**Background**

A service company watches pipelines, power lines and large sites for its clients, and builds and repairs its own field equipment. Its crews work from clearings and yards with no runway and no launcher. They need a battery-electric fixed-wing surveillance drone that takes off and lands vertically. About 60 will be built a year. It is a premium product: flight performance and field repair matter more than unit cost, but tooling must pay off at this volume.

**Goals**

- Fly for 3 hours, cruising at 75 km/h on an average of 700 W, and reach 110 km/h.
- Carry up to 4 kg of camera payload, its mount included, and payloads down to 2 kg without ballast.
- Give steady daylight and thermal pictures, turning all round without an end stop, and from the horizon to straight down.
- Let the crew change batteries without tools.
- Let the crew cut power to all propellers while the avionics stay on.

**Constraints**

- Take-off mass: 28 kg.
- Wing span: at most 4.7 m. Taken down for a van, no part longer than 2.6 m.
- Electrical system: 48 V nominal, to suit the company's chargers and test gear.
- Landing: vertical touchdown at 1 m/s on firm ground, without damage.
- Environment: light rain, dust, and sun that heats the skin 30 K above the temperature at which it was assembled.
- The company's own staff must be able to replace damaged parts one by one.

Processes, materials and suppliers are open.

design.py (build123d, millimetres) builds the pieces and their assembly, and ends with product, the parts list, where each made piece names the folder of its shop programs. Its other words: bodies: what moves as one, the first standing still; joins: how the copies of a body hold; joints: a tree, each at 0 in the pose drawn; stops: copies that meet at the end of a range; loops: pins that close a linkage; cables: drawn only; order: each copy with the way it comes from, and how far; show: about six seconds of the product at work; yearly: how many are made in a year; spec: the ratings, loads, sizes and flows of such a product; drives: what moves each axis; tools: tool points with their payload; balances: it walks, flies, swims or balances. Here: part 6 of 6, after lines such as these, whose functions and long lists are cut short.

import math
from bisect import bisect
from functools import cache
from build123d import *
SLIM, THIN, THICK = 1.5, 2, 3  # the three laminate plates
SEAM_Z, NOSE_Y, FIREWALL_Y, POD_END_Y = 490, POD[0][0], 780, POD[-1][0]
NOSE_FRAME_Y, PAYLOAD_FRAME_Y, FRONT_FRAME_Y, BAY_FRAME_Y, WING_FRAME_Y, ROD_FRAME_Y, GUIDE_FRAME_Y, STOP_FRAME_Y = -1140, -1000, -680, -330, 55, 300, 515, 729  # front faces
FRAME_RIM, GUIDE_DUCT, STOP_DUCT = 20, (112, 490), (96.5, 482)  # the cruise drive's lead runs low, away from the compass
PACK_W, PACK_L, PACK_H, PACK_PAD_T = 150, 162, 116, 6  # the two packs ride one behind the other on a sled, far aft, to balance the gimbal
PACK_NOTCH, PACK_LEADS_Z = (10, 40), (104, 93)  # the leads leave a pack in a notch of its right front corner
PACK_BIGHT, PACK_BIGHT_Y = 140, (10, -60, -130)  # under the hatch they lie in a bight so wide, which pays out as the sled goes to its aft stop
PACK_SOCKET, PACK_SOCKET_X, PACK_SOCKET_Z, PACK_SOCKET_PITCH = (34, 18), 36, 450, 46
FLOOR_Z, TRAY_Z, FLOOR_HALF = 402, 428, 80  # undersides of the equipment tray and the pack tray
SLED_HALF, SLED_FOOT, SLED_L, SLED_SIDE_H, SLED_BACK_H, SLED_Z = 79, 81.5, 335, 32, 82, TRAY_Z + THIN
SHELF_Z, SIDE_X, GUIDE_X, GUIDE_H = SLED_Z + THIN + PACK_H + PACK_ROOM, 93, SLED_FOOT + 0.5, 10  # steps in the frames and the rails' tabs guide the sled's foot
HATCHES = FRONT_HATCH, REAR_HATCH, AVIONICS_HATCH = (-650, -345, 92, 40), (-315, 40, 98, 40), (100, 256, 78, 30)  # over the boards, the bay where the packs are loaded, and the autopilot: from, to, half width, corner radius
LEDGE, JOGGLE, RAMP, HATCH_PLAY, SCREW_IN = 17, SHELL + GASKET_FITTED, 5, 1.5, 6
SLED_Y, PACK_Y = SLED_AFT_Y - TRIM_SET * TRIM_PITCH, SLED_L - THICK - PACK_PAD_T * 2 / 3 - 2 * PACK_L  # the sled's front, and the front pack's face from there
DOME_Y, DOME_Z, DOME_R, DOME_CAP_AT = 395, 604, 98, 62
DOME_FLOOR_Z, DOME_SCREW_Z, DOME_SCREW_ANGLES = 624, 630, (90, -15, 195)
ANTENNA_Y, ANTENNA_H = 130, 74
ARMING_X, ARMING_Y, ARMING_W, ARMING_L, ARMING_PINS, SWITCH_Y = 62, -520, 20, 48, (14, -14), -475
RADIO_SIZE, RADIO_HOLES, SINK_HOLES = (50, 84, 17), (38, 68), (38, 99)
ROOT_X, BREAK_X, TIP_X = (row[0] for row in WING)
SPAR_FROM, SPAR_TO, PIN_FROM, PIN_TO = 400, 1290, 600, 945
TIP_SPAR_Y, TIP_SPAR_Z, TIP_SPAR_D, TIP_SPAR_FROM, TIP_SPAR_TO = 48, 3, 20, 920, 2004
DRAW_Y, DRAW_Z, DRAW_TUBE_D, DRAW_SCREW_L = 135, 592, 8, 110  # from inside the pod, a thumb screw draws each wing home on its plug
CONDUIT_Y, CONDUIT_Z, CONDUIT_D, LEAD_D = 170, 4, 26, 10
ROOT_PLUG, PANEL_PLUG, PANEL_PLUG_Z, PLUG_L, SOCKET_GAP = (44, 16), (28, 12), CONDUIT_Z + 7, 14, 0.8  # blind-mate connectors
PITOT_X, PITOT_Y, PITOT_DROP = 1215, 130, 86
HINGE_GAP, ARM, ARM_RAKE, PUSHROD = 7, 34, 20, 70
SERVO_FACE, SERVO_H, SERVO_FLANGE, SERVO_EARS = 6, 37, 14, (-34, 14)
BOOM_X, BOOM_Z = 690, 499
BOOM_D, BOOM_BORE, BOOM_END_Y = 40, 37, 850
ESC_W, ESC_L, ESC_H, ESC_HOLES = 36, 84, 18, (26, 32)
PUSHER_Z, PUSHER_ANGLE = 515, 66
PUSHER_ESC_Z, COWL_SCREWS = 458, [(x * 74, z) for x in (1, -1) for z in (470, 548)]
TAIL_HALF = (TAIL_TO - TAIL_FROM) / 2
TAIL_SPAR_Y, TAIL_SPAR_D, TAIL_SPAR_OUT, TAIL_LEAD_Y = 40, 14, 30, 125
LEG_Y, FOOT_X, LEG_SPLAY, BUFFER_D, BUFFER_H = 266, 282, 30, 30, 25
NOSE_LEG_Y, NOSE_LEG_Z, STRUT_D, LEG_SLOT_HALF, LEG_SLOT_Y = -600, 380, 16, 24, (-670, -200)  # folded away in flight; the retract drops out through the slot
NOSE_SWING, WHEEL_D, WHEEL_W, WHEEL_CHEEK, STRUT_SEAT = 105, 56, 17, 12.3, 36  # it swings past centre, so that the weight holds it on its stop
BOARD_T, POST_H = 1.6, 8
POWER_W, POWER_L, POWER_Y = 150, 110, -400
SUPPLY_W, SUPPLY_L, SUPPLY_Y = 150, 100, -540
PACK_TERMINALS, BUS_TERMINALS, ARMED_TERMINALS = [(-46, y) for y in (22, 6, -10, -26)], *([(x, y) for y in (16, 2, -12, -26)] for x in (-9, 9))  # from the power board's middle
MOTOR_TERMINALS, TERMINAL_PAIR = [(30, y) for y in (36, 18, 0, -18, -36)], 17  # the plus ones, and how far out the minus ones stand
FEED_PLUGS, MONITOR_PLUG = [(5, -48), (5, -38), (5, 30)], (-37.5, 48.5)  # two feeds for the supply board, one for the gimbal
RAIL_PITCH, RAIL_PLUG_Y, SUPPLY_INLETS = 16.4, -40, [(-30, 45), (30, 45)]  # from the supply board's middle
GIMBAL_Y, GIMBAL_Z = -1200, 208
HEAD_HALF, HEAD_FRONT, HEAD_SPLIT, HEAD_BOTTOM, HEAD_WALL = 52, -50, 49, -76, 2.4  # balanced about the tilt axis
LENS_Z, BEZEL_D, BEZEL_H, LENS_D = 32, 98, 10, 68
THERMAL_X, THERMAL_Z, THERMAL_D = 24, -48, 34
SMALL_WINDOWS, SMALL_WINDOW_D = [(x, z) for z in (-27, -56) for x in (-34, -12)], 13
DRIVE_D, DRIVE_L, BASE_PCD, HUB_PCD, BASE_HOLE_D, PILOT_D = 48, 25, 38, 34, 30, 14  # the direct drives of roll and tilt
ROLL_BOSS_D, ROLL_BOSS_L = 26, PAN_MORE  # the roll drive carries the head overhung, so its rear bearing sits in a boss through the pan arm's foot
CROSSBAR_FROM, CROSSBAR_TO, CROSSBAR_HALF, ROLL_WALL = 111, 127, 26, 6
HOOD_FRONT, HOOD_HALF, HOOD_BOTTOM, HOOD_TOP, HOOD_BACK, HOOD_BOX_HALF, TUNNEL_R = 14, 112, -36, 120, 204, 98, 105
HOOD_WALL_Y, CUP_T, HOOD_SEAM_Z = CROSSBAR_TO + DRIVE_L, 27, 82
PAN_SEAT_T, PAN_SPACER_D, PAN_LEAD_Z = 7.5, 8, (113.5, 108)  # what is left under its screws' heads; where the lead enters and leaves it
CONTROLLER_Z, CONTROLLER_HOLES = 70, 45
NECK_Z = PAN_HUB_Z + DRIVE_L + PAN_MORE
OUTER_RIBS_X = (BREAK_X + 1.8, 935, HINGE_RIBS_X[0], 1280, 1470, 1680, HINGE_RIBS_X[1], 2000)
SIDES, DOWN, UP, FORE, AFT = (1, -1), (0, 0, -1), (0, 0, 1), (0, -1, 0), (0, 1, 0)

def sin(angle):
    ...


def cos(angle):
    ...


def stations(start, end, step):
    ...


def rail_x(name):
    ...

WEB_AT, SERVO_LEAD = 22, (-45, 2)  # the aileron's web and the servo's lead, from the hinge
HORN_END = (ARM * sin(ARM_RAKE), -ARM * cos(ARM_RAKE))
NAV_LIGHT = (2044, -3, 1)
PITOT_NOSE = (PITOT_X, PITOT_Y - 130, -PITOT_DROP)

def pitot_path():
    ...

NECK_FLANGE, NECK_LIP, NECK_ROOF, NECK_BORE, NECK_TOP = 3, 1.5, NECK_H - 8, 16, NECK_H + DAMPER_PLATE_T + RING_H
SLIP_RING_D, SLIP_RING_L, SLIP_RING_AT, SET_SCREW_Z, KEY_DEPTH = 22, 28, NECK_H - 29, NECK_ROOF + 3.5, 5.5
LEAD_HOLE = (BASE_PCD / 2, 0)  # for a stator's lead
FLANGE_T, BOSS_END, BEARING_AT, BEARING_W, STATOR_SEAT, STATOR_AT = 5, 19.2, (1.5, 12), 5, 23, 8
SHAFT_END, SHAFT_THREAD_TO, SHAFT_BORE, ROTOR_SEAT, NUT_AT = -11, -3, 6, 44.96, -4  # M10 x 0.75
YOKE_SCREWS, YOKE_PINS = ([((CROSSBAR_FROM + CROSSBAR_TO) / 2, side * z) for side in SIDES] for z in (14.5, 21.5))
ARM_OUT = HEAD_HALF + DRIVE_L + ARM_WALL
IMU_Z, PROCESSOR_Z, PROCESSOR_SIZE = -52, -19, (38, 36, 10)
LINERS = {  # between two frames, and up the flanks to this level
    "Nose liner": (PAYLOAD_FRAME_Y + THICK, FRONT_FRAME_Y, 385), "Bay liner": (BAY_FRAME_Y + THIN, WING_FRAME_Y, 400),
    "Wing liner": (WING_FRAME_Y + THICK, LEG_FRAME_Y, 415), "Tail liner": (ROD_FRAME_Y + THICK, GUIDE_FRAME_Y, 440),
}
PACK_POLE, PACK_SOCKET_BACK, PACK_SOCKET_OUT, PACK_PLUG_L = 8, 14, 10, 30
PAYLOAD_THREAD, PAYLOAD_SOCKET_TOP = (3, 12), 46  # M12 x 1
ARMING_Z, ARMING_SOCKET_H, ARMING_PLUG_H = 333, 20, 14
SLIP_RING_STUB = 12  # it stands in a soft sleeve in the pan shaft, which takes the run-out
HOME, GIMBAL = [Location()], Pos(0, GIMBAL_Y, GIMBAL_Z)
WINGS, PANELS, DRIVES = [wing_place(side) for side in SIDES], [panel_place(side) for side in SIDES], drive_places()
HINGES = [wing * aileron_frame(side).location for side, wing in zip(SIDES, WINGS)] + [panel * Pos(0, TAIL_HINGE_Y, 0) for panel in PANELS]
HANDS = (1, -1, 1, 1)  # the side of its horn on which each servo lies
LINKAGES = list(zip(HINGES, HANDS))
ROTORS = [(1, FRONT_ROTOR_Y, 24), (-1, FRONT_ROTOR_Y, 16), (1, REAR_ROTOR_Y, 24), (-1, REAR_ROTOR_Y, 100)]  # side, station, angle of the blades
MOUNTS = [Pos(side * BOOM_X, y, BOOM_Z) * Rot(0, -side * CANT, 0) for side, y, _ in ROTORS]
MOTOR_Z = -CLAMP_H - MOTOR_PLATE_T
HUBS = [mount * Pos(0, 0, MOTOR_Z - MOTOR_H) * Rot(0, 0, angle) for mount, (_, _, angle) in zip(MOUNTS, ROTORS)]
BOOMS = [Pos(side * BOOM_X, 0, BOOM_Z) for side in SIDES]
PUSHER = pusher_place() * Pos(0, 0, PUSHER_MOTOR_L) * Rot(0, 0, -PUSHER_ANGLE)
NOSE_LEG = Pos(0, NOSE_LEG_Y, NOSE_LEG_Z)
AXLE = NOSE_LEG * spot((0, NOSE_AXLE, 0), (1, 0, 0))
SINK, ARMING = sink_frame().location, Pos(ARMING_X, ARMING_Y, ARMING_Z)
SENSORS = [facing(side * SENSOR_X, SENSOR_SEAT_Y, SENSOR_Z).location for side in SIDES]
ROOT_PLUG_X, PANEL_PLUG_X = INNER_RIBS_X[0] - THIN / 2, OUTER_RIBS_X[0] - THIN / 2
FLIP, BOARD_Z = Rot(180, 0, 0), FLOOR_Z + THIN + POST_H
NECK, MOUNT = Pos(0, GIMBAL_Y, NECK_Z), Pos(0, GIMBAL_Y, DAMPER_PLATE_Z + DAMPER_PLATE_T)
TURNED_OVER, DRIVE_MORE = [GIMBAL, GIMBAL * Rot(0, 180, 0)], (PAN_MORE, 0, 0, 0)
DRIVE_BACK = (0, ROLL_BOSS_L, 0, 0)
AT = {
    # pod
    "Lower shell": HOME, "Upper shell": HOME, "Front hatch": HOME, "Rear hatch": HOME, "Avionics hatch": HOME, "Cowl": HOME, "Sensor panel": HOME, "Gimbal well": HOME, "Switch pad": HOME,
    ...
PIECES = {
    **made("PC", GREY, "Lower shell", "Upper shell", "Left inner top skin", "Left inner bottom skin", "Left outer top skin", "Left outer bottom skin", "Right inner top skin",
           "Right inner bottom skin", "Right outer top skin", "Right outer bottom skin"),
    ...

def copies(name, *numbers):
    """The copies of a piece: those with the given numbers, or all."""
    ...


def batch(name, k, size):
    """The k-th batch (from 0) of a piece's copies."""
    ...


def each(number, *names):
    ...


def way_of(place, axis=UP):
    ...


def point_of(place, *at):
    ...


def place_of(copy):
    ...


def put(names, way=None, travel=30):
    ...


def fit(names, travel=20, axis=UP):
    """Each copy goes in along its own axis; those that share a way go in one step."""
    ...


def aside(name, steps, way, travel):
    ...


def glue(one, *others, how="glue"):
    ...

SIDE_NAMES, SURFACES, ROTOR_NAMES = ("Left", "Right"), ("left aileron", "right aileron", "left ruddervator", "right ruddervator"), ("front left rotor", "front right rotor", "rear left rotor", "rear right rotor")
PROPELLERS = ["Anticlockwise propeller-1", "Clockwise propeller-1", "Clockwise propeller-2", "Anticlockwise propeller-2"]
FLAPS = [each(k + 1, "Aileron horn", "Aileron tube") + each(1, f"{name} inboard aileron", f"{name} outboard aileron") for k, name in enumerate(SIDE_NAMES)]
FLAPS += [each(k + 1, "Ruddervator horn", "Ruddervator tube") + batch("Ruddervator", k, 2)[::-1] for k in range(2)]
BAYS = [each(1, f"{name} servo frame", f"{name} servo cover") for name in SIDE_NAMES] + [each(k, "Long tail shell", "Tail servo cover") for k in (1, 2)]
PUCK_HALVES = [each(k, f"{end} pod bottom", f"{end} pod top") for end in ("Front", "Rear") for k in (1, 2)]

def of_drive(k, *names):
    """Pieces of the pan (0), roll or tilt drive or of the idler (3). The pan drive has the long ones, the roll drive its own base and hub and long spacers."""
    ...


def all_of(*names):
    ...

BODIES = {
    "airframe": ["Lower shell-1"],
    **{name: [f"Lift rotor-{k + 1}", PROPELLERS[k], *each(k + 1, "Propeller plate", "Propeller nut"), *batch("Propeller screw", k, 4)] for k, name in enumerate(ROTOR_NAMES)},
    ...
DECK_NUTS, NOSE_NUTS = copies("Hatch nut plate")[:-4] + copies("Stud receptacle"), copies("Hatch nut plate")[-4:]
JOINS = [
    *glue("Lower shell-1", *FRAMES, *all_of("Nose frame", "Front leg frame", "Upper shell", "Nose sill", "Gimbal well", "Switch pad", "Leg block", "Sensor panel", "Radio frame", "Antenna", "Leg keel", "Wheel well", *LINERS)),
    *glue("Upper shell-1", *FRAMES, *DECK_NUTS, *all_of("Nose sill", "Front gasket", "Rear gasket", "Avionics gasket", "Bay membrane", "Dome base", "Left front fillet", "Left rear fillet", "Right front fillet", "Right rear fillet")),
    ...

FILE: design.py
for k, name in enumerate(SIDE_NAMES):
    n, bushes = k + 1, batch("Hinge bush", k, 2)[::SIDES[k]]
    inner, outer, tail = each(1, f"{name} inner bottom skin", f"{name} inner top skin"), each(1, f"{name} outer bottom skin", f"{name} outer top skin"), each(n, "Long tail shell", "Short tail shell")
    JOINS += glue(f"Obstacle sensor-{n}", "Sensor panel-1", f"Sensor window-{n}") + glue(f"Foot-{n}", "Leg bow-1") + glue(f"Foot-{n}", f"Foot insert-{n}", how="press")
    JOINS += glue(f"Pack socket-{n}", f"Pack plug-{n}", how="press")
    JOINS += glue(f"{name} front fillet-1", *each(n, "Wing socket", "Draw tube")) + glue(f"Break rib-{n}", f"Panel plug-{n}") + glue(f"Outboard boom rib-{n}", f"Panel socket-{n}")
    JOINS += glue(f"Boom bung-{n}", f"Boom-{n}", f"Panel plug-{n + 2}") + glue(f"{name} tail socket-1", f"Panel socket-{n + 2}")
    JOINS += glue(*inner) + glue(*outer) + glue(*tail) + glue(f"Root rib-{n}", *each(n, "Wing plug", "Draw nut plate")) + glue(f"{name} boom doubler-1", *inner)
    JOINS += [join for rib_copy in each(n, *INNER_RIBS) for join in glue(rib_copy, *each(n, "Wing sleeve", "Wing rod sleeve"))] + glue(f"Aileron web-{n}", *outer)
    JOINS += glue(f"Outer spar-{n}", *each(n, *OUTER_RIBS[:4])) + glue(f"Rear pin-{n}", *each(n, *OUTER_RIBS[:2])) + glue(f"Tip spar-{n}", *each(n, *OUTER_RIBS[1:]))
    JOINS += [join for saddle in batch("Saddle", k, 2) for join in glue(saddle, *each(n, *INNER_RIBS[2:]))]
    JOINS += glue(f"Bolt block-{n}", f"Wing sleeve-{n}") + glue(f"Outer spar-{n}", f"Wing bolt insert-{n}") + glue(f"Aileron web-{n}", f"Aileron fork-{n}")
    JOINS += glue(f"{name} inner strip-1", *inner, *each(n, *INNER_RIBS)) + glue(f"{name} outer strip-1", *outer, *each(n, *OUTER_RIBS))
    for skins, ribs in ((inner, INNER_RIBS), (outer, OUTER_RIBS)):  # a panel's end ribs are bonded to its skins, the others to the cores that run over them
        for skin_copy in skins:
            JOINS += glue(skin_copy, *each(n, ribs[0], ribs[-1])) + glue(skin_copy.replace("skin", "core"), skin_copy, *each(n, *ribs[1:-1]))
    JOINS += glue(f"{name} winglet-1", *outer, ("Red light-1", "Green light-1")[k]) + glue(bushes[0], f"Outboard hinge rib-{n}") + glue(bushes[1], f"Inboard hinge rib-{n}")
    JOINS += glue(BAYS[k][0], outer[0]) + glue(f"Tail spar-{n}", *tail)
    for fitting, bush, shell in zip((f"{name} tail socket-1", "Tail apex-1"), batch("Hinge bush", k + 2, 2)[::SIDES[k]], tail[::SIDES[k]]):
        JOINS += glue(fitting, f"Tail spar-{n}", bush, shell)
    JOINS += glue(f"Boom-{n}", *each(n, "Pylon", "Front pod bottom", "Rear pod bottom"))
    JOINS += glue(f"Boom-{n}", *batch("Saddle", k, 2), *batch("Clamp", k, 4), *batch("Clamp", k + 2, 4), *batch("Clamp", 8 + k, 2), how="clamp")
for k, (horn_copy, tube_copy, *lengths) in enumerate(FLAPS):
    JOINS += glue(tube_copy, horn_copy, *lengths) + glue(horn_copy, *lengths)
for k in range(4):
    JOINS += glue(*of_drive(k, "Drive base"), *batch("Bearing outer", k, 2), how="press")
    JOINS += glue(*of_drive(k, "Drive hub"), *batch("Bearing inner", k, 2), how="press")
for k in range(3):
    JOINS += glue(*of_drive(k, "Drive base", "Drive stator"), *each(k + 1, "Encoder head", "Lead sleeve")) + glue(*of_drive(k, "Drive hub", "Drive rotor"))


def hinge(name, on, moves, place, axis=UP, at=(0, 0, 0), **more):
    return {"name": name, "type": "hinge", "on": on, "moves": moves, "at": point_of(place, *at), "axis": way_of(place, axis), **more}


SPAN_WAY, THROWS = (1, 0, 0), (20, 20, 25, 25)
JOINTS = [
    *(hinge(name, "airframe", name, hub) for name, hub in zip(ROTOR_NAMES, HUBS)),
    hinge("pusher", "airframe", "pusher", PUSHER, DOWN),
    *(joint for name, place, throw in zip(SURFACES, HINGES, THROWS) for joint in (
        hinge(name, "airframe", name + " arm", place, SPAN_WAY, (0, -PUSHROD, 0), range=[-throw, throw]),
        hinge(name + " pushrod", name + " arm", name + " pushrod", place, SPAN_WAY, (0, HORN_END[0] - PUSHROD, HORN_END[1])),
        hinge(name + " hinge", "airframe", name, place, SPAN_WAY))),
    hinge("nose leg", "airframe", "nose leg", NOSE_LEG, (-1, 0, 0), range=[0, NOSE_SWING]),
    hinge("nose wheel", "nose leg", "nose wheel", AXLE),
    hinge("pan", "airframe", "gimbal hood", DRIVES[0], DOWN),
    hinge("roll", "gimbal hood", "gimbal yoke", GIMBAL, AFT, (0, CROSSBAR_TO, 0), range=[-50, 50]),
    hinge("tilt", "gimbal yoke", "gimbal head", GIMBAL, SPAN_WAY, range=[-90, 90]),
]

MOTORS = [
    *({"joint": name, "by": each(k + 1, "Lift stator", "Lift rotor"), "rated": 3, "peak": 6.4, "speed": 36000} for k, name in enumerate(ROTOR_NAMES)),
    {"joint": "pusher", "by": each(1, "Pusher stator", "Pusher rotor"), "rated": 2, "peak": 3, "speed": 39000},
    *({"joint": name, "by": each(k + 1, "Servo case", "Servo output"), "rated": 1.5, "peak": 2.5, "speed": 400} for k, name in enumerate(SURFACES)),
    {"joint": "nose leg", "by": each(1, "Retract case", "Retract trunnion"), "rated": 1.5, "peak": 3, "speed": 30, "brake": True},
    {"joint": "pan", "by": of_drive(0, "Drive stator", "Drive rotor"), "rated": 1.5, "peak": 3.2, "speed": 100},
    *({"joint": name, "by": of_drive(k, "Drive stator", "Drive rotor"), "rated": 0.2, "peak": 0.35, "speed": 100} for k, name in ((1, "roll"), (2, "tilt"))),
]


def bearing_steps(k):
    """A drive's base with its two bearings, their spacers and the snap ring."""
    up, more = way_of(DRIVES[k]), DRIVE_MORE[k] + DRIVE_BACK[k]
    bearing = lambda j: put(each(2 * k + j, "Bearing outer", "Bearing inner"), up, 22 + more)
    return put(of_drive(k, "Drive base")) + bearing(1) + put(of_drive(k, "Bearing spacer", "Inner spacer"), up, 16 + more) + bearing(2) + put(f"Snap ring-{k + 1}", up, 6)


def drive_steps(k):
    """One direct drive, built on its base."""
    n, up, down, more, back = k + 1, way_of(DRIVES[k]), way_of(DRIVES[k], DOWN), DRIVE_MORE[k], DRIVE_BACK[k]
    hub, stator, rotor = of_drive(k, "Drive hub", "Drive stator", "Drive rotor")
    steps = bearing_steps(k) + put(stator, up, 16 + more) + aside(f"rotor {n}", put(hub) + put(rotor, down, 40 + more + back), up, 34 + more + back)
    return steps + put(each(n, "Encoder head", "Encoder ring", "Lead sleeve"), down, 16) + put(f"Shaft nut-{n}", down, 10)


def servo_steps(k):
    """The servo goes on its cover, the cover into the skin, and the pushrod on both pins."""
    place, hand = LINKAGES[k]
    unit = put(BAYS[k][1]) + put(each(k + 1, "Servo case", "Servo output"), way_of(place), 45) + fit(batch("Servo screw", k, 2), 12)
    return (aside(f"servo {k + 1}", unit, way_of(place, DOWN), 40) + fit(batch("Cover screw", k, 4), 10)
            + put([f"Pushrod-{k + 1}", *batch("Rod ball", k, 2)], way_of(place, (-hand, 0, 0)), 8) + fit(batch("Rod screw", k, 2), 18) + fit(batch("Rod nut", k, 2), 8))


def flap_steps(k):
    horn_copy, _, first, second = FLAPS[k]
    out = LINKAGES[k][1]
    return put(horn_copy) + put(first, way_of(HINGES[k], (-out, 0, 0)), 10) + put(second, way_of(HINGES[k], (out, 0, 0)), 10)


def lined(skin_name, way):
    """A skin with its core, bonded in its tool."""
    return put(f"{skin_name} skin-1") + put(f"{skin_name} core-1", way, 60)


def inner_panel_steps(k):
    n, name, out = k + 1, SIDE_NAMES[k], (SIDES[k], 0, 0)
    inward, up, down = (-SIDES[k], 0, 0), way_of(WINGS[k]), way_of(WINGS[k], DOWN)
    return (put(f"Wing sleeve-{n}") + put(f"Inner rib-{n}", inward, 250) + put(f"Root rib-{n}", inward, 10)
            + put(f"Bolt block-{n}", DOWN, 30) + put(f"Inboard boom rib-{n}", out, 70) + put(batch("Saddle", k, 2), out, 70) + put(f"Outboard boom rib-{n}", out, 10) + put(f"Wing rod sleeve-{n}", out, 540)
            + fit([f"Wing plug-{n}"], 20, DOWN) + fit([f"Panel socket-{n}"], 20) + put(f"Draw nut plate-{n}", out, 10) + put(f"{name} inner strip-1", FORE, 20)
            + aside(f"inner bottom {n}", lined(f"{name} inner bottom", up), DOWN, 90) + aside(f"inner top {n}", lined(f"{name} inner top", down), up, 70)
            + put(f"{name} boom doubler-1", way_of(WINGS[k], (0, -cos(10), sin(10))), 260))


def outer_panel_steps(k):
    n, name, wing = k + 1, SIDE_NAMES[k], WINGS[k]
    out, inward, bushes = way_of(wing, (SIDES[k], 0, 0)), (-SIDES[k], 0, 0), batch("Hinge bush", k, 2)
    steps = put(f"Tip spar-{n}")
    for rib_name, x in zip(OUTER_RIBS[1:-1], OUTER_RIBS_X[1:]):
        steps += put(f"{rib_name}-{n}", out, TIP_SPAR_TO - x + 6)
    steps += aside(f"outer spar {n}", put(f"Outer spar-{n}") + put(f"Wing bolt insert-{n}", inward, 180), inward, 380)
    steps += put(f"Break rib-{n}", inward, 340) + put(f"Rear pin-{n}", inward, 230) + fit(bushes, 12, DOWN) + fit([f"Panel plug-{n}"], 20, DOWN)
    steps += put(f"Aileron web-{n}", way_of(wing), 40) + put(f"Aileron fork-{n}", way_of(HINGES[k], AFT), 10)
    steps += aside(f"aileron {n}", flap_steps(k), way_of(wing), 70) + put(FLAPS[k][1], way_of(HINGES[k], (SIDES[k], 0, 0)), 780) + put(f"Tip rib-{n}", out, 10)
    steps += put(f"{name} outer strip-1", FORE, 20)
    steps += aside(f"outer bottom {n}", lined(f"{name} outer bottom", way_of(wing)) + put(BAYS[k][0], way_of(wing), 20), way_of(wing, DOWN), 70)
    steps += aside(f"outer top {n}", lined(f"{name} outer top", way_of(wing, DOWN)), way_of(wing), 70) + put(f"{name} winglet-1", out, 20) + fit([("Red light-1", "Green light-1")[k]], 24) + servo_steps(k)
    return steps + (aside("pitot", put("Pitot mast-1") + fit(["Pitot-1"]), way_of(wing, DOWN), 20) if k == 0 else [])


def tail_panel_steps(k):
    return put(f"Tail spar-{k + 1}") + put(f"Long tail shell-{k + 1}", way_of(PANELS[k], (1, 0, 0)), 400) + put(f"Short tail shell-{k + 1}", way_of(PANELS[k], (-1, 0, 0)), 280)


def tail_steps():
    steps = put("Tail apex-1")
    for k, name in enumerate(SIDE_NAMES):
        out = way_of(PANELS[k], (SIDES[k], 0, 0))
        foot_bush, apex_bush = batch("Hinge bush", k + 2, 2)[::SIDES[k]]
        steps += put(apex_bush, out, 10) + aside(f"tail panel {k + 1}", tail_panel_steps(k), out, 40)
        steps += aside(f"ruddervator {k + 1}", flap_steps(k + 2), AFT, 20) + put(FLAPS[k + 2][1], out, 620)
        steps += aside(f"tail socket {k + 1}", put(f"{name} tail socket-1") + fit([foot_bush], 10, DOWN) + put(f"Panel socket-{k + 3}", FORE, 180), out, 40) + servo_steps(k + 2)
    return steps


def boom_steps(k):
    """The tube with both lift drives and their fairings."""
    steps = put(f"Boom-{k + 1}") + put(f"Boom bung-{k + 1}", AFT, 10) + put(f"Panel plug-{k + 3}", AFT, 20)
    for j in (k, k + 2):
        n, up, down, clamps = j + 1, way_of(MOUNTS[j]), way_of(MOUNTS[j], DOWN), batch("Clamp", j, 4)
        motor = put(each(n, "Lift stator", "Lift rotor")) + put(f"Motor plate-{n}", up, 10) + fit(batch("Motor screw", j, 4), 14) + put(clamps[:2], up, 10)
        controller = put(f"Speed controller-{n}") + put(f"Controller plate-{n}", down, 10) + fit(batch("Controller screw", j, 4), 10)
        steps += aside(f"lift motor {n}", motor, down, 40) + put(clamps[2:], up, 30) + put(f"Boom pin-{n}", up, 10) + aside(f"controller {n}", controller, up, 20) + fit(batch("Clamp screw", j, 4), 60)
        steps += put(PUCK_HALVES[j][0], DOWN, 100) + put(PUCK_HALVES[j][1], UP, 60) + fit(batch("Pod screw", j, 4), 10)
    return steps


def gimbal_steps():
    """The tilt hub's screws go in through the head's other side, which the idler's hub then covers."""
    left, right = (1, 0, 0), (-1, 0, 0)
    head = put("Head front-1") + fit(copies("Head insert"), 10) + put(all_of("Lens bezel", "Thermal window", "Small window"), FORE, 12) + put("Main window-1", FORE, 12)
    head += put(all_of("Thermal camera", "Wide camera", "Illuminator", "Rangefinder"), AFT, 110) + aside("drive 3", drive_steps(2), left, 10) + fit(copies("Hub screw"), 115)
    head += put("Drive hub-2", right, 10) + fit(copies("Idler screw"), 14) + aside("idler", bearing_steps(3), right, 34) + put("Idler spacer-1", right, 16) + put("Shaft nut-4", right, 10)
    head += fit(copies("Lead seal"), 10, DOWN) + fit(["Head vent-1"], 8) + put("Head gasket-1", AFT, 10)
    camera = put("Head lid-1") + put(all_of("Zoom camera", "Video processor", "Inertial unit"), FORE, 10) + fit(copies("Camera screw"), 24)
    head += aside("camera", camera, AFT, 105) + fit(copies("Head screw"), 24)
    yoke = put("Yoke bar-1") + fit(all_of("Yoke insert", "Yoke pin"), 10) + aside("drive 2", drive_steps(1), AFT, 10) + fit(batch("Roll screw", 1, 4), 16)
    inner = head + put("Yoke arm-1", left, 45) + [{"group": "yoke bar", "steps": yoke}, {"put": ["@yoke bar"], "path": [[-6, 0, 0], [0, 30, 0]]}] + put("Yoke arm-2", right, 45)
    inner += fit(copies("Yoke screw"), 34) + fit(copies("Arm cover"), 16, left) + fit(copies("Arm cover screw"), 24) + fit(copies("Arm panel"), 6) + fit(copies("Arm panel screw"), 10)
    neck = put("Gimbal neck-1") + put(all_of("Slip ring stator", "Slip ring rotor"), DOWN, 50) + fit(["Slip ring screw-1"], 16) + put(all_of("Payload plug", "Key pin"), UP, 25)
    steps = put("Hood-1") + [{"group": "pan arm", "steps": put("Pan arm-1") + put("Pan arm lid-1", left, 10)}, {"put": ["@pan arm"], "path": [[0, -10, 0], [0, 0, -160]]}]
    steps += put("Arm bush-1", AFT, 55) + put("Arm plug-1", FORE, 10) + put("Pan cup-1", UP, 10) + put(copies("Pan spacer"), UP, 35) + aside("drive 1", drive_steps(0), UP, 10) + fit(copies("Pan hub screw"), 45)
    steps += put("Slip ring sleeve-1", UP, 10) + aside("neck", neck, UP, 16) + fit(copies("Base screw"), 12)
    steps += aside("yoke", inner, FORE, 180) + fit(batch("Roll screw", 0, 4), 60) + put("Gimbal controller-1", AFT, 50) + fit(copies("Gimbal board screw"), 50)
    return steps + put("Hood lid-1", AFT, 10) + fit(copies("Lid screw"), 12)


def skeleton_steps():
    """The pod's frames, trays and what is screwed to them, built on a jig."""
    payload = put("Payload shelf-1") + put(all_of("Payload gusset", "Damper nut plate"), DOWN, 10) + put("Nose frame-1", DOWN, 45) + put("Payload frame-1", AFT, 10)
    sled = put("Pack sled-1") + put("Pack pad-1", FORE, 10) + put("Index bar-1", (1, 0, 0), 10)
    wing_frame = put("Wing frame-1") + put("Lock block-1", FORE, 10) + fit(copies("Lock screw"), 16)
    steps = put("Avionics shelf-1") + put(copies("Pack strip", 1, 2), DOWN, 10) + put("Side frame-1", (1, 0, 0), 10) + put("Side frame-2", (-1, 0, 0), 10) + put("Rod frame-1", AFT, 10) + aside("wing frame", wing_frame, FORE, 10)
    steps += put("Pack tray-1", FORE, 700) + put("Guide frame-1", AFT, 225) + put("Stop frame-1", AFT, 10) + put(copies("Tray rail"), DOWN, 15)
    for k in (1, 2, 3, 4):
        steps += aside(f"pack rail {k}", put(f"Pack rail-{k}") + put(f"Pack strip-{k + 2}", DOWN, 10), UP, 80)
    steps += aside("sled", sled, FORE, 880) + put("Index plunger-1", UP, 20) + put("Avionics pad-1", UP, 80) + put("Autopilot-1", UP, 80)
    steps += aside("bay frame", put("Bay frame-1") + fit(copies("Pack socket"), 16) + fit(copies("Pack socket screw"), 14) + fit(copies("Pack socket nut"), 10), FORE, 14)
    steps += put("Equipment tray-1", FORE, 10) + put(copies("Leg keel"), DOWN, 10) + put("Front frame-1", FORE, 10)
    steps += put(copies("Board post"), UP, 10) + put(all_of("Power board", "Supply board"), UP, 20) + fit(copies("Board screw"), 12)
    return steps + put(copies("Longeron"), FORE, 990) + aside("payload bay", payload, FORE, 12) + put("Left pod strip-1", (1, 0, 0), 20) + put("Right pod strip-1", (-1, 0, 0), 20)


def nose_leg_steps():
    """From below, through the slot in the belly, as in service."""
    leg = put(all_of("Retract case", "Retract trunnion")) + put("Nose strut-1", AFT, 50) + fit(["Strut bolt-1"], 34) + fit(["Strut nut-1"], 14)
    leg += put("Nose foot-1", AFT, 35) + put("Nose wheel-1", AFT, 45) + fit(["Axle screw-1"], 34) + fit(["Axle nut-1"], 8)
    return aside("nose leg", leg, DOWN, 90) + fit(copies("Retract screw"), 12)


def cruise_steps():
    """All from behind, into the closed pod."""
    motor = put("Pusher plate-1") + put(all_of("Pusher stator", "Pusher rotor"), AFT, 10) + fit(copies("Pusher motor screw"), 12)
    steps = [{"put": ["Speed controller-5"], "path": [[0, -2, 0], [0, 0, PUSHER_Z - PUSHER_ESC_Z], [0, 40, 0]]}] + fit(copies("Pusher controller screw"), 12)
    return steps + aside("cruise motor", motor, AFT, 15) + fit(copies("Pusher plate screw"), 16) + put("Cowl-1", AFT, 100) + fit(copies("Cowl screw"), 70)


def leg_steps():
    steps = put("Leg bow-1")
    for n, side in enumerate(SIDES, 1):
        steps += aside(f"foot {n}", put(f"Foot-{n}") + fit([f"Foot insert-{n}"], 12) + put(f"Foot pad-{n}", DOWN, 12), (side * sin(LEG_SPLAY), 0, -cos(LEG_SPLAY)), 30)
    return steps


ORDER = put("Lower shell-1") + put(all_of("Gimbal well", "Switch pad", "Leg block", "Wheel well"), UP, 170) + put(all_of(*LINERS), UP, 170) + put(copies("Leg nut"), UP, 25) + put("Front leg frame-1", UP, 130) + put("Radio frame-1", DOWN, 15)
ORDER += put("Arming socket-1", UP, 30) + put("Safety switch-1", DOWN, 35) + fit(["Antenna-1"]) + put("Sensor panel-1", DOWN, 20) + fit(copies("Obstacle sensor"), 50) + fit(copies("Sensor window"), 30)
ORDER += aside("skeleton", skeleton_steps(), UP, 170) + nose_leg_steps() + aside("firewall", put("Firewall-1") + put(all_of("Pusher nut plate", "Cowl nut plate"), FORE, 10), UP, 80)
ORDER += aside("nose", put("Nose sill-1") + fit(NOSE_NUTS, 10) + put("Nose gasket-1", UP, 30), UP, 60)
ORDER += aside("deck", put("Upper shell-1") + fit(DECK_NUTS, 10) + put(all_of("Front gasket", "Rear gasket", "Avionics gasket"), UP, 20), UP, 180) + cruise_steps()
ORDER += aside("radio", put("Heat sink-1") + fit(["Radio-1"], 10) + fit(copies("Radio screw"), 14), way_of(SINK), 25) + fit(copies("Heat sink screw"), 18)
ORDER += put(all_of("Pod sleeve", "Pod rod sleeve"), (1, 0, 0), 350) + fit(copies("Draw tube"), 40) + put("Bay membrane-1", (1, 0, 0), 10) + put("Vent cover-1", (1, 0, 0), 10) + put("Dome base-1", UP, 30) + put("Satellite receiver-1", UP, 20)
ORDER += aside("dome", put("Dome-1") + put("Dome cap-1", FORE, 12), UP, 60) + fit(copies("Dome screw"), 12)
ORDER += put("Leg pad-1", DOWN, 20) + put(copies("Leg clamp"), DOWN, 20) + aside("legs", leg_steps(), DOWN, 20) + put(copies("Lower leg clamp"), DOWN, 20) + fit(copies("Leg bolt"), 55)
for k, name in enumerate(SIDE_NAMES):
    ORDER += put(f"{name} front fillet-1", (SIDES[k], 0, 0), 110) + put(f"{name} rear fillet-1", (SIDES[k], 0, 0), 110) + fit([f"Wing socket-{k + 1}"])
ORDER += put(all_of("Joiner", "Rear rod"), (1, 0, 0), 920)
for k, name in enumerate(SIDE_NAMES):
    ORDER += aside(f"inner panel {k + 1}", inner_panel_steps(k), (SIDES[k], 0, 0), 540) + [{"put": [f"Draw screw-{k + 1}"], "path": [[-SIDES[k] * (SIDE_X + DRAW_SCREW_L / 2 - 5), 0, 0], [0, 0, 70]]}]
    ORDER += aside(f"outer panel {k + 1}", outer_panel_steps(k), (SIDES[k], 0, 0), 330) + fit([f"Wing bolt-{k + 1}"], 55)
    ORDER += aside(f"boom {k + 1}", boom_steps(k), DOWN, 60) + put(batch("Clamp", 8 + k, 2), DOWN, 30) + put(f"Boom pin-{k + 5}", DOWN, 10) + fit(batch("Saddle screw", k, 4), 40) + put(f"Pylon-{k + 1}", DOWN, 80)
ORDER += aside("tail", tail_steps(), AFT, 170) + fit(copies("Tail bolt"), 60) + fit(copies("Tail nut"), 10)
ORDER += put(copies("Damper"), UP, 180) + put("Damper plate-1", UP, 160) + put(copies("Damper screw"), UP, 160)  # through the nose cover's opening, as in service
ORDER += aside("gimbal", gimbal_steps(), DOWN, 140) + put("O-ring-1", UP, 150) + put("Gimbal ring-1", UP, 150) + put("Payload socket-1", UP, 140)
for pack in copies("Pack"):  # under the hatch they are set on the sled, which is then pushed aft
    ORDER += [{"put": [pack], "path": [[0, REAR_HATCH[1] - LEDGE - 4 - PACK_L - place_of(pack).position.Y, 0], [0, 0, 240]]}]
ORDER += [{"put": ["Pack strap-1"], "in_place": "threaded"}, {"put": ["Strap buckle-1"], "path": [[0, -SLED_Y - 100, 0], [0, 0, 200]]}]
ORDER += [{"put": copies("Pack plug"), "path": [[0, 45, 0], [0, 0, 230]]}]
ORDER += put(all_of("Nose cover", "Front hatch", "Rear hatch", "Avionics hatch"), UP, 40) + fit(all_of("Hatch screw", "Hatch stud"), 12)
for k in range(4):
    ORDER += put(PROPELLERS[k], way_of(HUBS[k], DOWN), 28) + put(f"Propeller plate-{k + 1}", way_of(HUBS[k], DOWN), 14) + fit([*batch("Propeller screw", k, 4), f"Propeller nut-{k + 1}"], 28)
ORDER += put("Pusher propeller-1", AFT, 12) + aside("spinner", put("Spinner-1") + put("Propeller plate-5", FORE, 10), AFT, 10) + fit(copies("Spinner screw"), 80)
ORDER += put("Arming plug-1", DOWN, 16) + fit(["Arming screw-1"], 24)


def spin(degrees):
    """Front left and rear right turn anticlockwise, seen from above, so that each rotor's cant adds to its torque in yaw."""
    return {name: way * degrees for name, way in zip(ROTOR_NAMES, (1, -1, -1, 1))}


def cable(d, *way, finish="black rubber"):
    """A cable along straight runs through the points, with bends of four diameters. A body's name among them holds for the points that follow."""
    body, stops = "airframe", []
    for item in way:
        if isinstance(item, str):
            body = item
        else:
            stops.append((body, Vector(item)))
    through = []
    for k, ((first, a), (second, b)) in enumerate(zip(stops, stops[1:])):
        along, run = (b - a).normalized(), (b - a).length
        ends = [k > 0, k < len(stops) - 2]
        start, end = (min(4 * d, run / (sum(ends) + 0.1)) * bends for bends in ends)
        through += [[name, [round(v, 1) for v in at], [round(v, 3) for v in along]] for name, at in ((first, a + along * start), (second, b - along * end))]
    return {"d": d, "finish": finish, "through": through}


def on(place, *points, hand=1):
    return [(place * Pos(hand * x, y, z)).position for x, y, z in points]


def duct(side, x, z, start=-300):
    """Aft along the pod's side, and through the wing frame."""
    return on(Location(), (100, start, z), (x, WING_FRAME_Y - 40, z), (x, WING_FRAME_Y + 30, z), hand=side)


def to_shelf(side, lane, start=-300):
    """Through the side frame, to the autopilot."""
    y, z = CONDUIT_Y + 4.2 * (lane % 3 - 1), SHELF_Z + 15.5 + 4.2 * (lane // 3)
    return duct(side, 105, 500 + 4.5 * lane, start) + [(side * 110, y, z), (side * 22, y, z)]


def to_radio(x, y):
    """Down on the radio's top."""
    return on(AT["Radio"][0], (x, y, RADIO_SIZE[2] + 22), (x, y, RADIO_SIZE[2]))


def to_wing(side, y, z):
    """Through the pod's side, to the back of the wing's socket."""
    return on(WINGS[side < 0], (112, CONDUIT_Y + y, CONDUIT_Z + z), (ROOT_PLUG_X - PLUG_L, CONDUIT_Y + y, CONDUIT_Z + z), hand=side)


def in_conduit(side, y, z, end):
    return on(WINGS[side < 0], (ROOT_PLUG_X + PLUG_L, CONDUIT_Y + y, CONDUIT_Z + z), (end, CONDUIT_Y + y, CONDUIT_Z + z), hand=side)


def past_break(side, y, z, end, *onward):
    """To the socket at the inner panel's end, and on from the outer panel's plug."""
    beyond = on(WINGS[side < 0], (PANEL_PLUG_X + PLUG_L, CONDUIT_Y + y, CONDUIT_Z + z), (end, CONDUIT_Y + y, CONDUIT_Z + z), hand=side)
    return [cable(2.5, *in_conduit(side, y, z, PANEL_PLUG_X - PLUG_L)), cable(2.5, *beyond, *onward)]


def to_servo(k):
    return on(HINGES[k], (-100, *SERVO_LEAD), (38, *SERVO_LEAD), (38, -PUSHROD + 10, 2), hand=HANDS[k])


def power_plug(x, y, height):
    return (x, POWER_Y + y, BOARD_Z + BOARD_T + height)


def supply_lead(rail, z):
    """Up from a rail's socket on the supply board."""
    return [(rail_x(rail), SUPPLY_Y + RAIL_PLUG_Y, height) for height in (BOARD_Z + 12, z)]


def motor_leads(terminal, side, z, onward):
    """A speed controller's two cores, from their terminals across to the pod's side and aft; onward gives the rest of the way for a core that lies so much higher."""
    x, y = MOTOR_TERMINALS[terminal]
    return [cable(4.5, power_plug(at, y, TERMINAL_H), (at, POWER_Y + y, z + up), (side * 96, POWER_Y + y, z + up), *duct(side, 117, z + up), *onward(up), finish=finish)
            for at, up, finish in ((x, 2.3 * side, RED), (x + TERMINAL_PAIR, -2.3 * side, "black rubber"))]


def pack_cables(k):
    """From a pack along the sled's right side and through the bight to its socket, and on with two leads a pole to the power board. The rear pack's leads run under the front one's."""
    side, leads, lane, drop = SIDES[k], [], -SLED_HALF - 7, 22 * (k == 0)
    for way, finish, height in zip(SIDES, (RED, "black rubber"), PACK_LEADS_Z):
        pole, start = side * PACK_SOCKET_X + way * PACK_POLE, on(AT["Pack"][k], (PACK_NOTCH[0] / 2 - PACK_W / 2, PACK_NOTCH[1], height), (lane, 0, height), (lane, -100, height - drop))
        bight = [(lane + out * PACK_BIGHT, PACK_BIGHT_Y[row], start[-1].Z) for out, row in ((0, 0), (1, 0), (1, 1), (0, 1), (0, 2))]
        leads.append(cable(8, *start, *bight, (pole, -240, PACK_SOCKET_Z), (pole, BAY_FRAME_Y + THIN + PACK_PLUG_L, PACK_SOCKET_Z), finish=finish))
        for (u, v), up in zip(PACK_TERMINALS[2 - 2 * k:], (-3.2, 3.2)):
            start, end = Vector(pole, BAY_FRAME_Y + THIN - PACK_SOCKET_BACK, PACK_SOCKET_Z + up), Vector(power_plug(u - TERMINAL_PAIR * (way < 0), v, TERMINAL_H))
            leads.append(cable(6, start, *[start + (0, -12, 0)] * (side > 0), (end.X, end.Y, start.Z + (18 + 5 * way) * (side > 0)), end, finish=finish))
    return leads


def wing_cables(k):
    side, wing, panel, boom, name = SIDES[k], WINGS[k], PANELS[k], BOOMS[k], SIDE_NAMES[k].lower()
    leads = []
    for j, way in ((k, -1), (k + 2, 1)):  # lift drives
        rotor_y = ROTORS[j][1]
        leads += motor_leads((4, 0, 3, 1)[j], side, 520 - 5 * way, lambda up: to_wing(side, 5 * way, up - 2))
        leads.append(cable(9, *in_conduit(side, 5 * way, -2, BOOM_X + 2), *on(boom, (2, CONDUIT_Y + 10 + 10 * way, 2), (2, rotor_y - way * 124, 2), (-1, rotor_y - way * 66, 28), (-3, rotor_y - way * ESC_L / 2, 28), hand=side)))
        leads += [cable(d, *on(MOUNTS[j], (-ESC_W / 2, y, 30), (-36, y, 30), (-36, y, MOTOR_Z - 3), hand=side)) for d, y in ((4, -5), (4, 0), (4, 5), (2.5, 9))]  # three phases, and the Hall sensor
    tail = on(boom, (0, BOOM_END_Y + PLUG_L, 0), (0, BOOM_END_Y + 30, 0), (-68, BOOM_END_Y + 18, 0), (-109, BOOM_END_Y - 6, 6), hand=side)
    tail += on(panel, (TAIL_HALF + 18, TAIL_LEAD_Y, 0), (90, TAIL_LEAD_Y, 0), hand=side) + (on(panel, (62, 98, 0), (SERVO_FACE + SERVO_H, 98, 0)) if side > 0 else to_servo(3))
    return leads + [
        cable(4, *supply_lead(f"{name} aileron", 535), *duct(side, 108, 533), *to_wing(side, -4, 6)),
        cable(4, *supply_lead(f"{name} ruddervator", 497), *duct(side, 113, 497), *to_wing(side, 4, 6)),
        cable(3, (side * 19, CONDUIT_Y, SHELF_Z + 28), (side * 85, CONDUIT_Y, SHELF_Z + 28), *to_wing(side, 0, 8.5)),
        cable(3, *in_conduit(side, 0, 4, BOOM_X - 7), *on(boom, (-7, CONDUIT_Y + 8, -9), (-9, BOOM_END_Y - 80, -7), (-9, BOOM_END_Y - PLUG_L, 0), hand=side)), cable(3, *tail),
        *past_break(side, 4, 7, SPAR_TO + 20, *to_servo(k)),
        *past_break(side, -4, 7, SPAR_TO + 20, *on(wing, (1420, TIP_SPAR_Y + 30, TIP_SPAR_Z), (TIP_X + 5, TIP_SPAR_Y + 30, TIP_SPAR_Z), (NAV_LIGHT[0], 45, 1), (NAV_LIGHT[0], NAV_LIGHT[1] + 16, 1), hand=side)),
        cable(2.5, *on(SENSORS[k], (0, 0, -20), (0, 0, -45)), (-60, GIMBAL_Y + 20, 510 + 4 * k), *to_shelf(-1, k, -1050)),
    ]


def gimbal_cables():
    box_y, board_z, socket_z = HOOD_WALL_Y + 13 + BOARD_T + 8, CONTROLLER_Z - 24, NECK_Z + NECK_TOP + PAYLOAD_SOCKET_TOP
    behind_shaft = HOOD_WALL_Y + ROLL_BOSS_L - SHAFT_END + 12
    leads = [
        cable(4, power_plug(*FEED_PLUGS[2], FEED_PLUG_H), power_plug(*FEED_PLUGS[2], 78), (-30, -700, 492), (-2.2, -1080, socket_z + 24), (-2.2, GIMBAL_Y, socket_z + 24), (-2.2, GIMBAL_Y, socket_z)),
        cable(4, (2.2, GIMBAL_Y, socket_z), (2.2, GIMBAL_Y, socket_z + 24), (10, -1080, socket_z + 24), (94, -660, 470), (94, -600, 372), (80, -300, 372), *to_radio(14, -30)),
        cable(4, *on(NECK, (0, 0, NECK_TOP - 8), (0, 0, SLIP_RING_AT + SLIP_RING_L))),
        cable(2.5, *on(DRIVES[0], (SLIP_RING_D / 2, 0, -NECK_ROOF + 4), (*LEAD_HOLE, -14), (*LEAD_HOLE, STATOR_AT))),
        cable(3.5, "gimbal hood", (0, GIMBAL_Y, NECK_Z + SLIP_RING_AT - SLIP_RING_STUB), *on(GIMBAL, (0, 0, HOOD_TOP + CUP_T), (0, -4, PAN_LEAD_Z[0]), (0, 50, PAN_LEAD_Z[0]), (0, 100, PAN_LEAD_Z[1]), (0, box_y + 24, PAN_LEAD_Z[1]), (0, box_y + 24, CONTROLLER_Z + 8), (0, box_y, CONTROLLER_Z + 8))),
        cable(2.5, "gimbal hood", *on(GIMBAL, (14, box_y - 4, board_z), (0, box_y - 4, BASE_PCD / 2), (0, HOOD_WALL_Y - 6.4, BASE_PCD / 2))),
    ]

    def to_arm(side, x, z):
        """Through the roll drive's shaft and the crossbar, and out under an arm's cover."""
        return ["gimbal hood", *on(GIMBAL, (6, box_y - 4, board_z), (x, behind_shaft, 22 + z), (x, behind_shaft, z), (x, HOOD_WALL_Y, z), hand=side),
                "gimbal yoke", *on(GIMBAL, (x, YOKE_SCREWS[0][0] - 2, z), (66, YOKE_SCREWS[0][0] - 2, z), (68, 66, z), (91, 58, z), hand=side)]

    imu_y, port_y = HEAD_SPLIT - 4, HEAD_SPLIT - PROCESSOR_SIZE[2]
    for side, end in ((1, [(0, imu_y - 18, IMU_Z), (0, imu_y, IMU_Z)]), (-1, [(-14, 14, -14), (-14, port_y, -14)])):  # inertial unit on the left, video processor on the right
        leads.append(cable(2, *to_arm(side, 1.2, -0.9), *on(GIMBAL, (93, 0, 0), (ARM_OUT, 0, 0), hand=side), "gimbal head", *on(GIMBAL, (side * 40, 0, 0), (side * 30, 0, -12), *end)))
    leads.append(cable(2.5, *to_arm(1, 0, 1.5), *on(GIMBAL, (91, 28, 23), (92, 0, BASE_PCD / 2), (HEAD_HALF + DRIVE_L - 6.4, 0, BASE_PCD / 2))))  # tilt drive
    sensors = [(THERMAL_X, 39, THERMAL_Z), (SMALL_WINDOWS[0][0], 32, SMALL_WINDOWS[0][1]), (SMALL_WINDOWS[1][0], 38, SMALL_WINDOWS[1][1]), (-23, 54, SMALL_WINDOWS[2][1])]
    leads.append(cable(2, "gimbal head", *on(GIMBAL, (0, 20, LENS_Z - 30), (0, 20, -8), (0, port_y, -8))))  # zoom camera
    return leads + [cable(2, "gimbal head", *on(GIMBAL, (x, HEAD_FRONT + y, z), (x, HEAD_FRONT + y + 8, z), (x / 3, port_y - 12, PROCESSOR_Z + z / 4), (x / 3, port_y, PROCESSOR_Z + z / 4))) for x, y, z in sensors]


RED, TERMINAL_H, FEED_PLUG_H, PITOT_WAY = "#b0281e plastic", 8, 12, [pitot_path() @ t for t in stations(0.1, 0.9, 0.1)]
ESC_END, REAR_WINDOW_Z = (ESC_L / 2, FIREWALL_Y - THICK - 7, PUSHER_ESC_Z), 579

# Rails
#   48 V bus: two 12S packs in parallel, 50 V full and 39 V at the landing; each has a 150 A fuse, a 180 A plug, and two 8 AWG leads a pole from its socket to screw terminals on the power board
#     130 A in the last hover, 177 A in the transition with the rated payload, 300 A for seconds
#   48 V armed: the bus through the 180 A arming loop, which is the stop: with the plug out no propeller has power, and the avionics stay on
#     four 10 AWG leads and four 85 A terminals each way: 44 A a terminal in the transition, 75 A at the peak
#   48 V 3 A for the gimbal, and 48 V 5 A, twice, for the supply board: from the bus, each with its own high-breaking fuse on the power board, its own lead and latched plugs;
#     diodes join the two on the supply board, and either one alone carries it
#   8 V 5 A, five times (one for each servo, and the retract); 5 V 5 A, twice (autopilot A and B, sensors, lights); 12 V 5 A (radio, pitot heater): supply board, each fused
# Loads
#   lift motors and pusher: one speed controller each; 10 AWG pair from its terminals on the power board, with CAN from the autopilot; three phase leads to the motor, and a lead to a lift motor's Hall sensor
#     a lift motor's is set to 60 A from the bus and 120 A in the phases; the pusher's to 45 A and 60 A (3 N m), falling to 40 A (2 N m) after 30 s
#   aileron and ruddervator servos (2.5 A each), lights, pitot: supply board and autopilot to the wing's blind-mate connector, then along the ribs' holes to a second one at the outer panel or, through the boom, at the tail
#   retract: 8 V from its own rail, command and end switches to the autopilot
#   safety switch (it blocks all motor commands), obstacle sensors, pack current and voltage, satellite receiver, radio: one lead each to the autopilot
#   gimbal: 48 V from the power board and network from the radio, through the plug on its neck and the slip ring to its controller, which drives the three motors and reads their encoders and the inertial unit;
#     the pan drive's lead comes back through the slip ring
#   zoom, thermal and wide camera, rangefinder, illuminator: one lead each to the video processor in the head, which has 12 V and the network from the gimbal's controller
# The heavy leads end in ring lugs, the others in keyed plugs, and a boom's leads part at plugs between its two ribs; lugs and plugs that hang on leads aren't drawn
CABLES = [
    *pack_cables(0), *pack_cables(1),
    *(cable(4.5, (ARMING_X, y, ARMING_Z + ARMING_SOCKET_H), (ARMING_X, y, 382), (104, y, 390), (100, y, z), (u, POWER_Y + v, z), power_plug(u, v, TERMINAL_H), finish=RED)
      for terminals, pole, z in ((BUS_TERMINALS, ARMING_PINS[1], 476), (ARMED_TERMINALS, ARMING_PINS[0], 460)) for (u, v), y in zip(terminals, (ARMING_Y + pole + 5 * k for k in (1.5, 0.5, -0.5, -1.5)))),
    *(cable(4, power_plug(*feed, FEED_PLUG_H), power_plug(*feed, 38), (x, SUPPLY_Y + y, BOARD_Z + 40), (x, SUPPLY_Y + y, BOARD_Z + BOARD_T + FEED_PLUG_H)) for feed, (x, y) in zip(FEED_PLUGS, SUPPLY_INLETS)),
    cable(3, power_plug(*MONITOR_PLUG, 7), power_plug(*MONITOR_PLUG, 20), (-76, POWER_Y + 52, 436), (-84, POWER_Y + 52, 509), *to_shelf(-1, 2)),
    cable(4, *supply_lead("avionics A", 513), *to_shelf(-1, 3)), cable(4, *supply_lead("avionics B", 518), *to_shelf(-1, 4)),
    cable(3, *supply_lead("nose leg", 446), (0, NOSE_LEG_Y - 27, 446), (0, NOSE_LEG_Y - 27, FLOOR_Z)),
    cable(3, (0, NOSE_LEG_Y - 33, FLOOR_Z), (0, NOSE_LEG_Y - 33, 470), (-48, NOSE_LEG_Y - 33, 522), *to_shelf(-1, 5)),
    cable(2.5, (ARMING_X, SWITCH_Y, 362), (ARMING_X, SWITCH_Y, 385), (110, SWITCH_Y, 390), (105, SWITCH_Y, 500), *to_shelf(1, 0)),
    cable(3, *supply_lead("radio and pitot", 464), (100, -580, 464), (98, -570, 366), (70, -300, 366), *to_radio(4, -30)),
    cable(3, *on(AT["Antenna"][0], (0, 0, -12), (0, 0, -30)), *to_radio(-10, 30)),
    cable(3, *to_radio(10, 30)[::-1], (60, 80, 400), (102, ANTENNA_Y, 402), (102, ANTENNA_Y, 535), *to_shelf(1, 2)[-2:]),
    cable(3.5, (0, DOME_Y, DOME_FLOOR_Z), (0, DOME_Y, 594), (0, 211, 594), (0, 211, SHELF_Z + 24)),
    # cruise drive
    *motor_leads(2, 1, 505, lambda up: on(Pos(0, 0, up), (112, ROD_FRAME_Y + 25, 512), (GUIDE_DUCT[0], GUIDE_FRAME_Y, GUIDE_DUCT[1]), (STOP_DUCT[0], STOP_FRAME_Y - 10, STOP_DUCT[1]), (STOP_DUCT[0] - 2, STOP_FRAME_Y + 22, STOP_DUCT[1]), (66, ESC_END[1] - 6, PUSHER_ESC_Z + 2), ESC_END)),
    cable(3, (-12, 219, SHELF_Z + 24), (-12, 219, 588), (-40, STOP_FRAME_Y + 14, REAR_WINDOW_Z), (-62, STOP_FRAME_Y + 30, PUSHER_ESC_Z - 4), (-ESC_END[0], ESC_END[1] - 4, PUSHER_ESC_Z - 6)),
    *(cable(4, (-ESC_END[0], ESC_END[1], PUSHER_ESC_Z + 5 * k), (-66 + 5 * k, ESC_END[1] - 6, PUSHER_ESC_Z + 5 * k), (-40, ESC_END[1] - 8, PUSHER_Z + 5 - 5 * k), (-40, FIREWALL_Y + 12, PUSHER_Z + 5 - 5 * k), (-28, FIREWALL_Y + 8, PUSHER_Z + 5 - 5 * k)) for k in range(3)),
    *wing_cables(0), *wing_cables(1), *gimbal_cables(),
    cable(2.5, *supply_lead("radio and pitot", 527), *duct(1, 108, 527), *to_wing(1, 0, 4)),
    *past_break(1, 0, 9, PITOT_X - 20, *on(WINGS[0], (PITOT_X, PITOT_Y + 15, 4), (PITOT_X, PITOT_Y, -6), *PITOT_WAY, Vector(PITOT_NOSE) + (0, 16, 0))),
]

product = {
    "name": "Surveillance aircraft",
    "yearly": 60,
    "pieces": PIECES,
    "bodies": BODIES,
    "joins": JOINS,
    "joints": JOINTS,
    "loops": [{"between": [name + " pushrod", name], "at": point_of(place, 0, *HORN_END), "axis": way_of(place, SPAN_WAY)} for name, place in zip(SURFACES, HINGES)],
    "stops": [{"joint": "nose leg", "at": NOSE_SWING, "between": ["Retract trunnion-1", "Retract case-1"]}],
    "drives": MOTORS,
    "tools": [{"on": "Damper plate-1", "at": [0, GIMBAL_Y, GIMBAL_Z], "payload_kg": 4}],
    "balances": True,
    "cables": CABLES,
    "order": ORDER,
    "show": [
        {"move": {**spin(720), "nose leg": 70}, "seconds": 1},
        {"move": {**spin(1800), "nose leg": 0, "pusher": 360, "tilt": 30}, "seconds": 1.2, "steady": True},
        {"move": {"pusher": 1440, "left aileron": 20, "right aileron": -20, "left ruddervator": -25, "right ruddervator": -25, "pan": 70, "roll": 20, "tilt": 45}, "seconds": 1.3},
        {"move": {"pusher": 2520, "left aileron": -20, "right aileron": 20, "left ruddervator": 25, "right ruddervator": -25, "pan": -70, "roll": -20, "tilt": 80}, "seconds": 1.5},
        {"move": {**spin(2880), "pusher": 2880, **dict.fromkeys((*SURFACES, "pan", "roll", "tilt"), 0)}, "seconds": 1.2},
    ],
    "spec": {"size": [4200, 2300, None], "grams": 28000, "volts": 48, "watts": 700, "run_hours": 3},
}
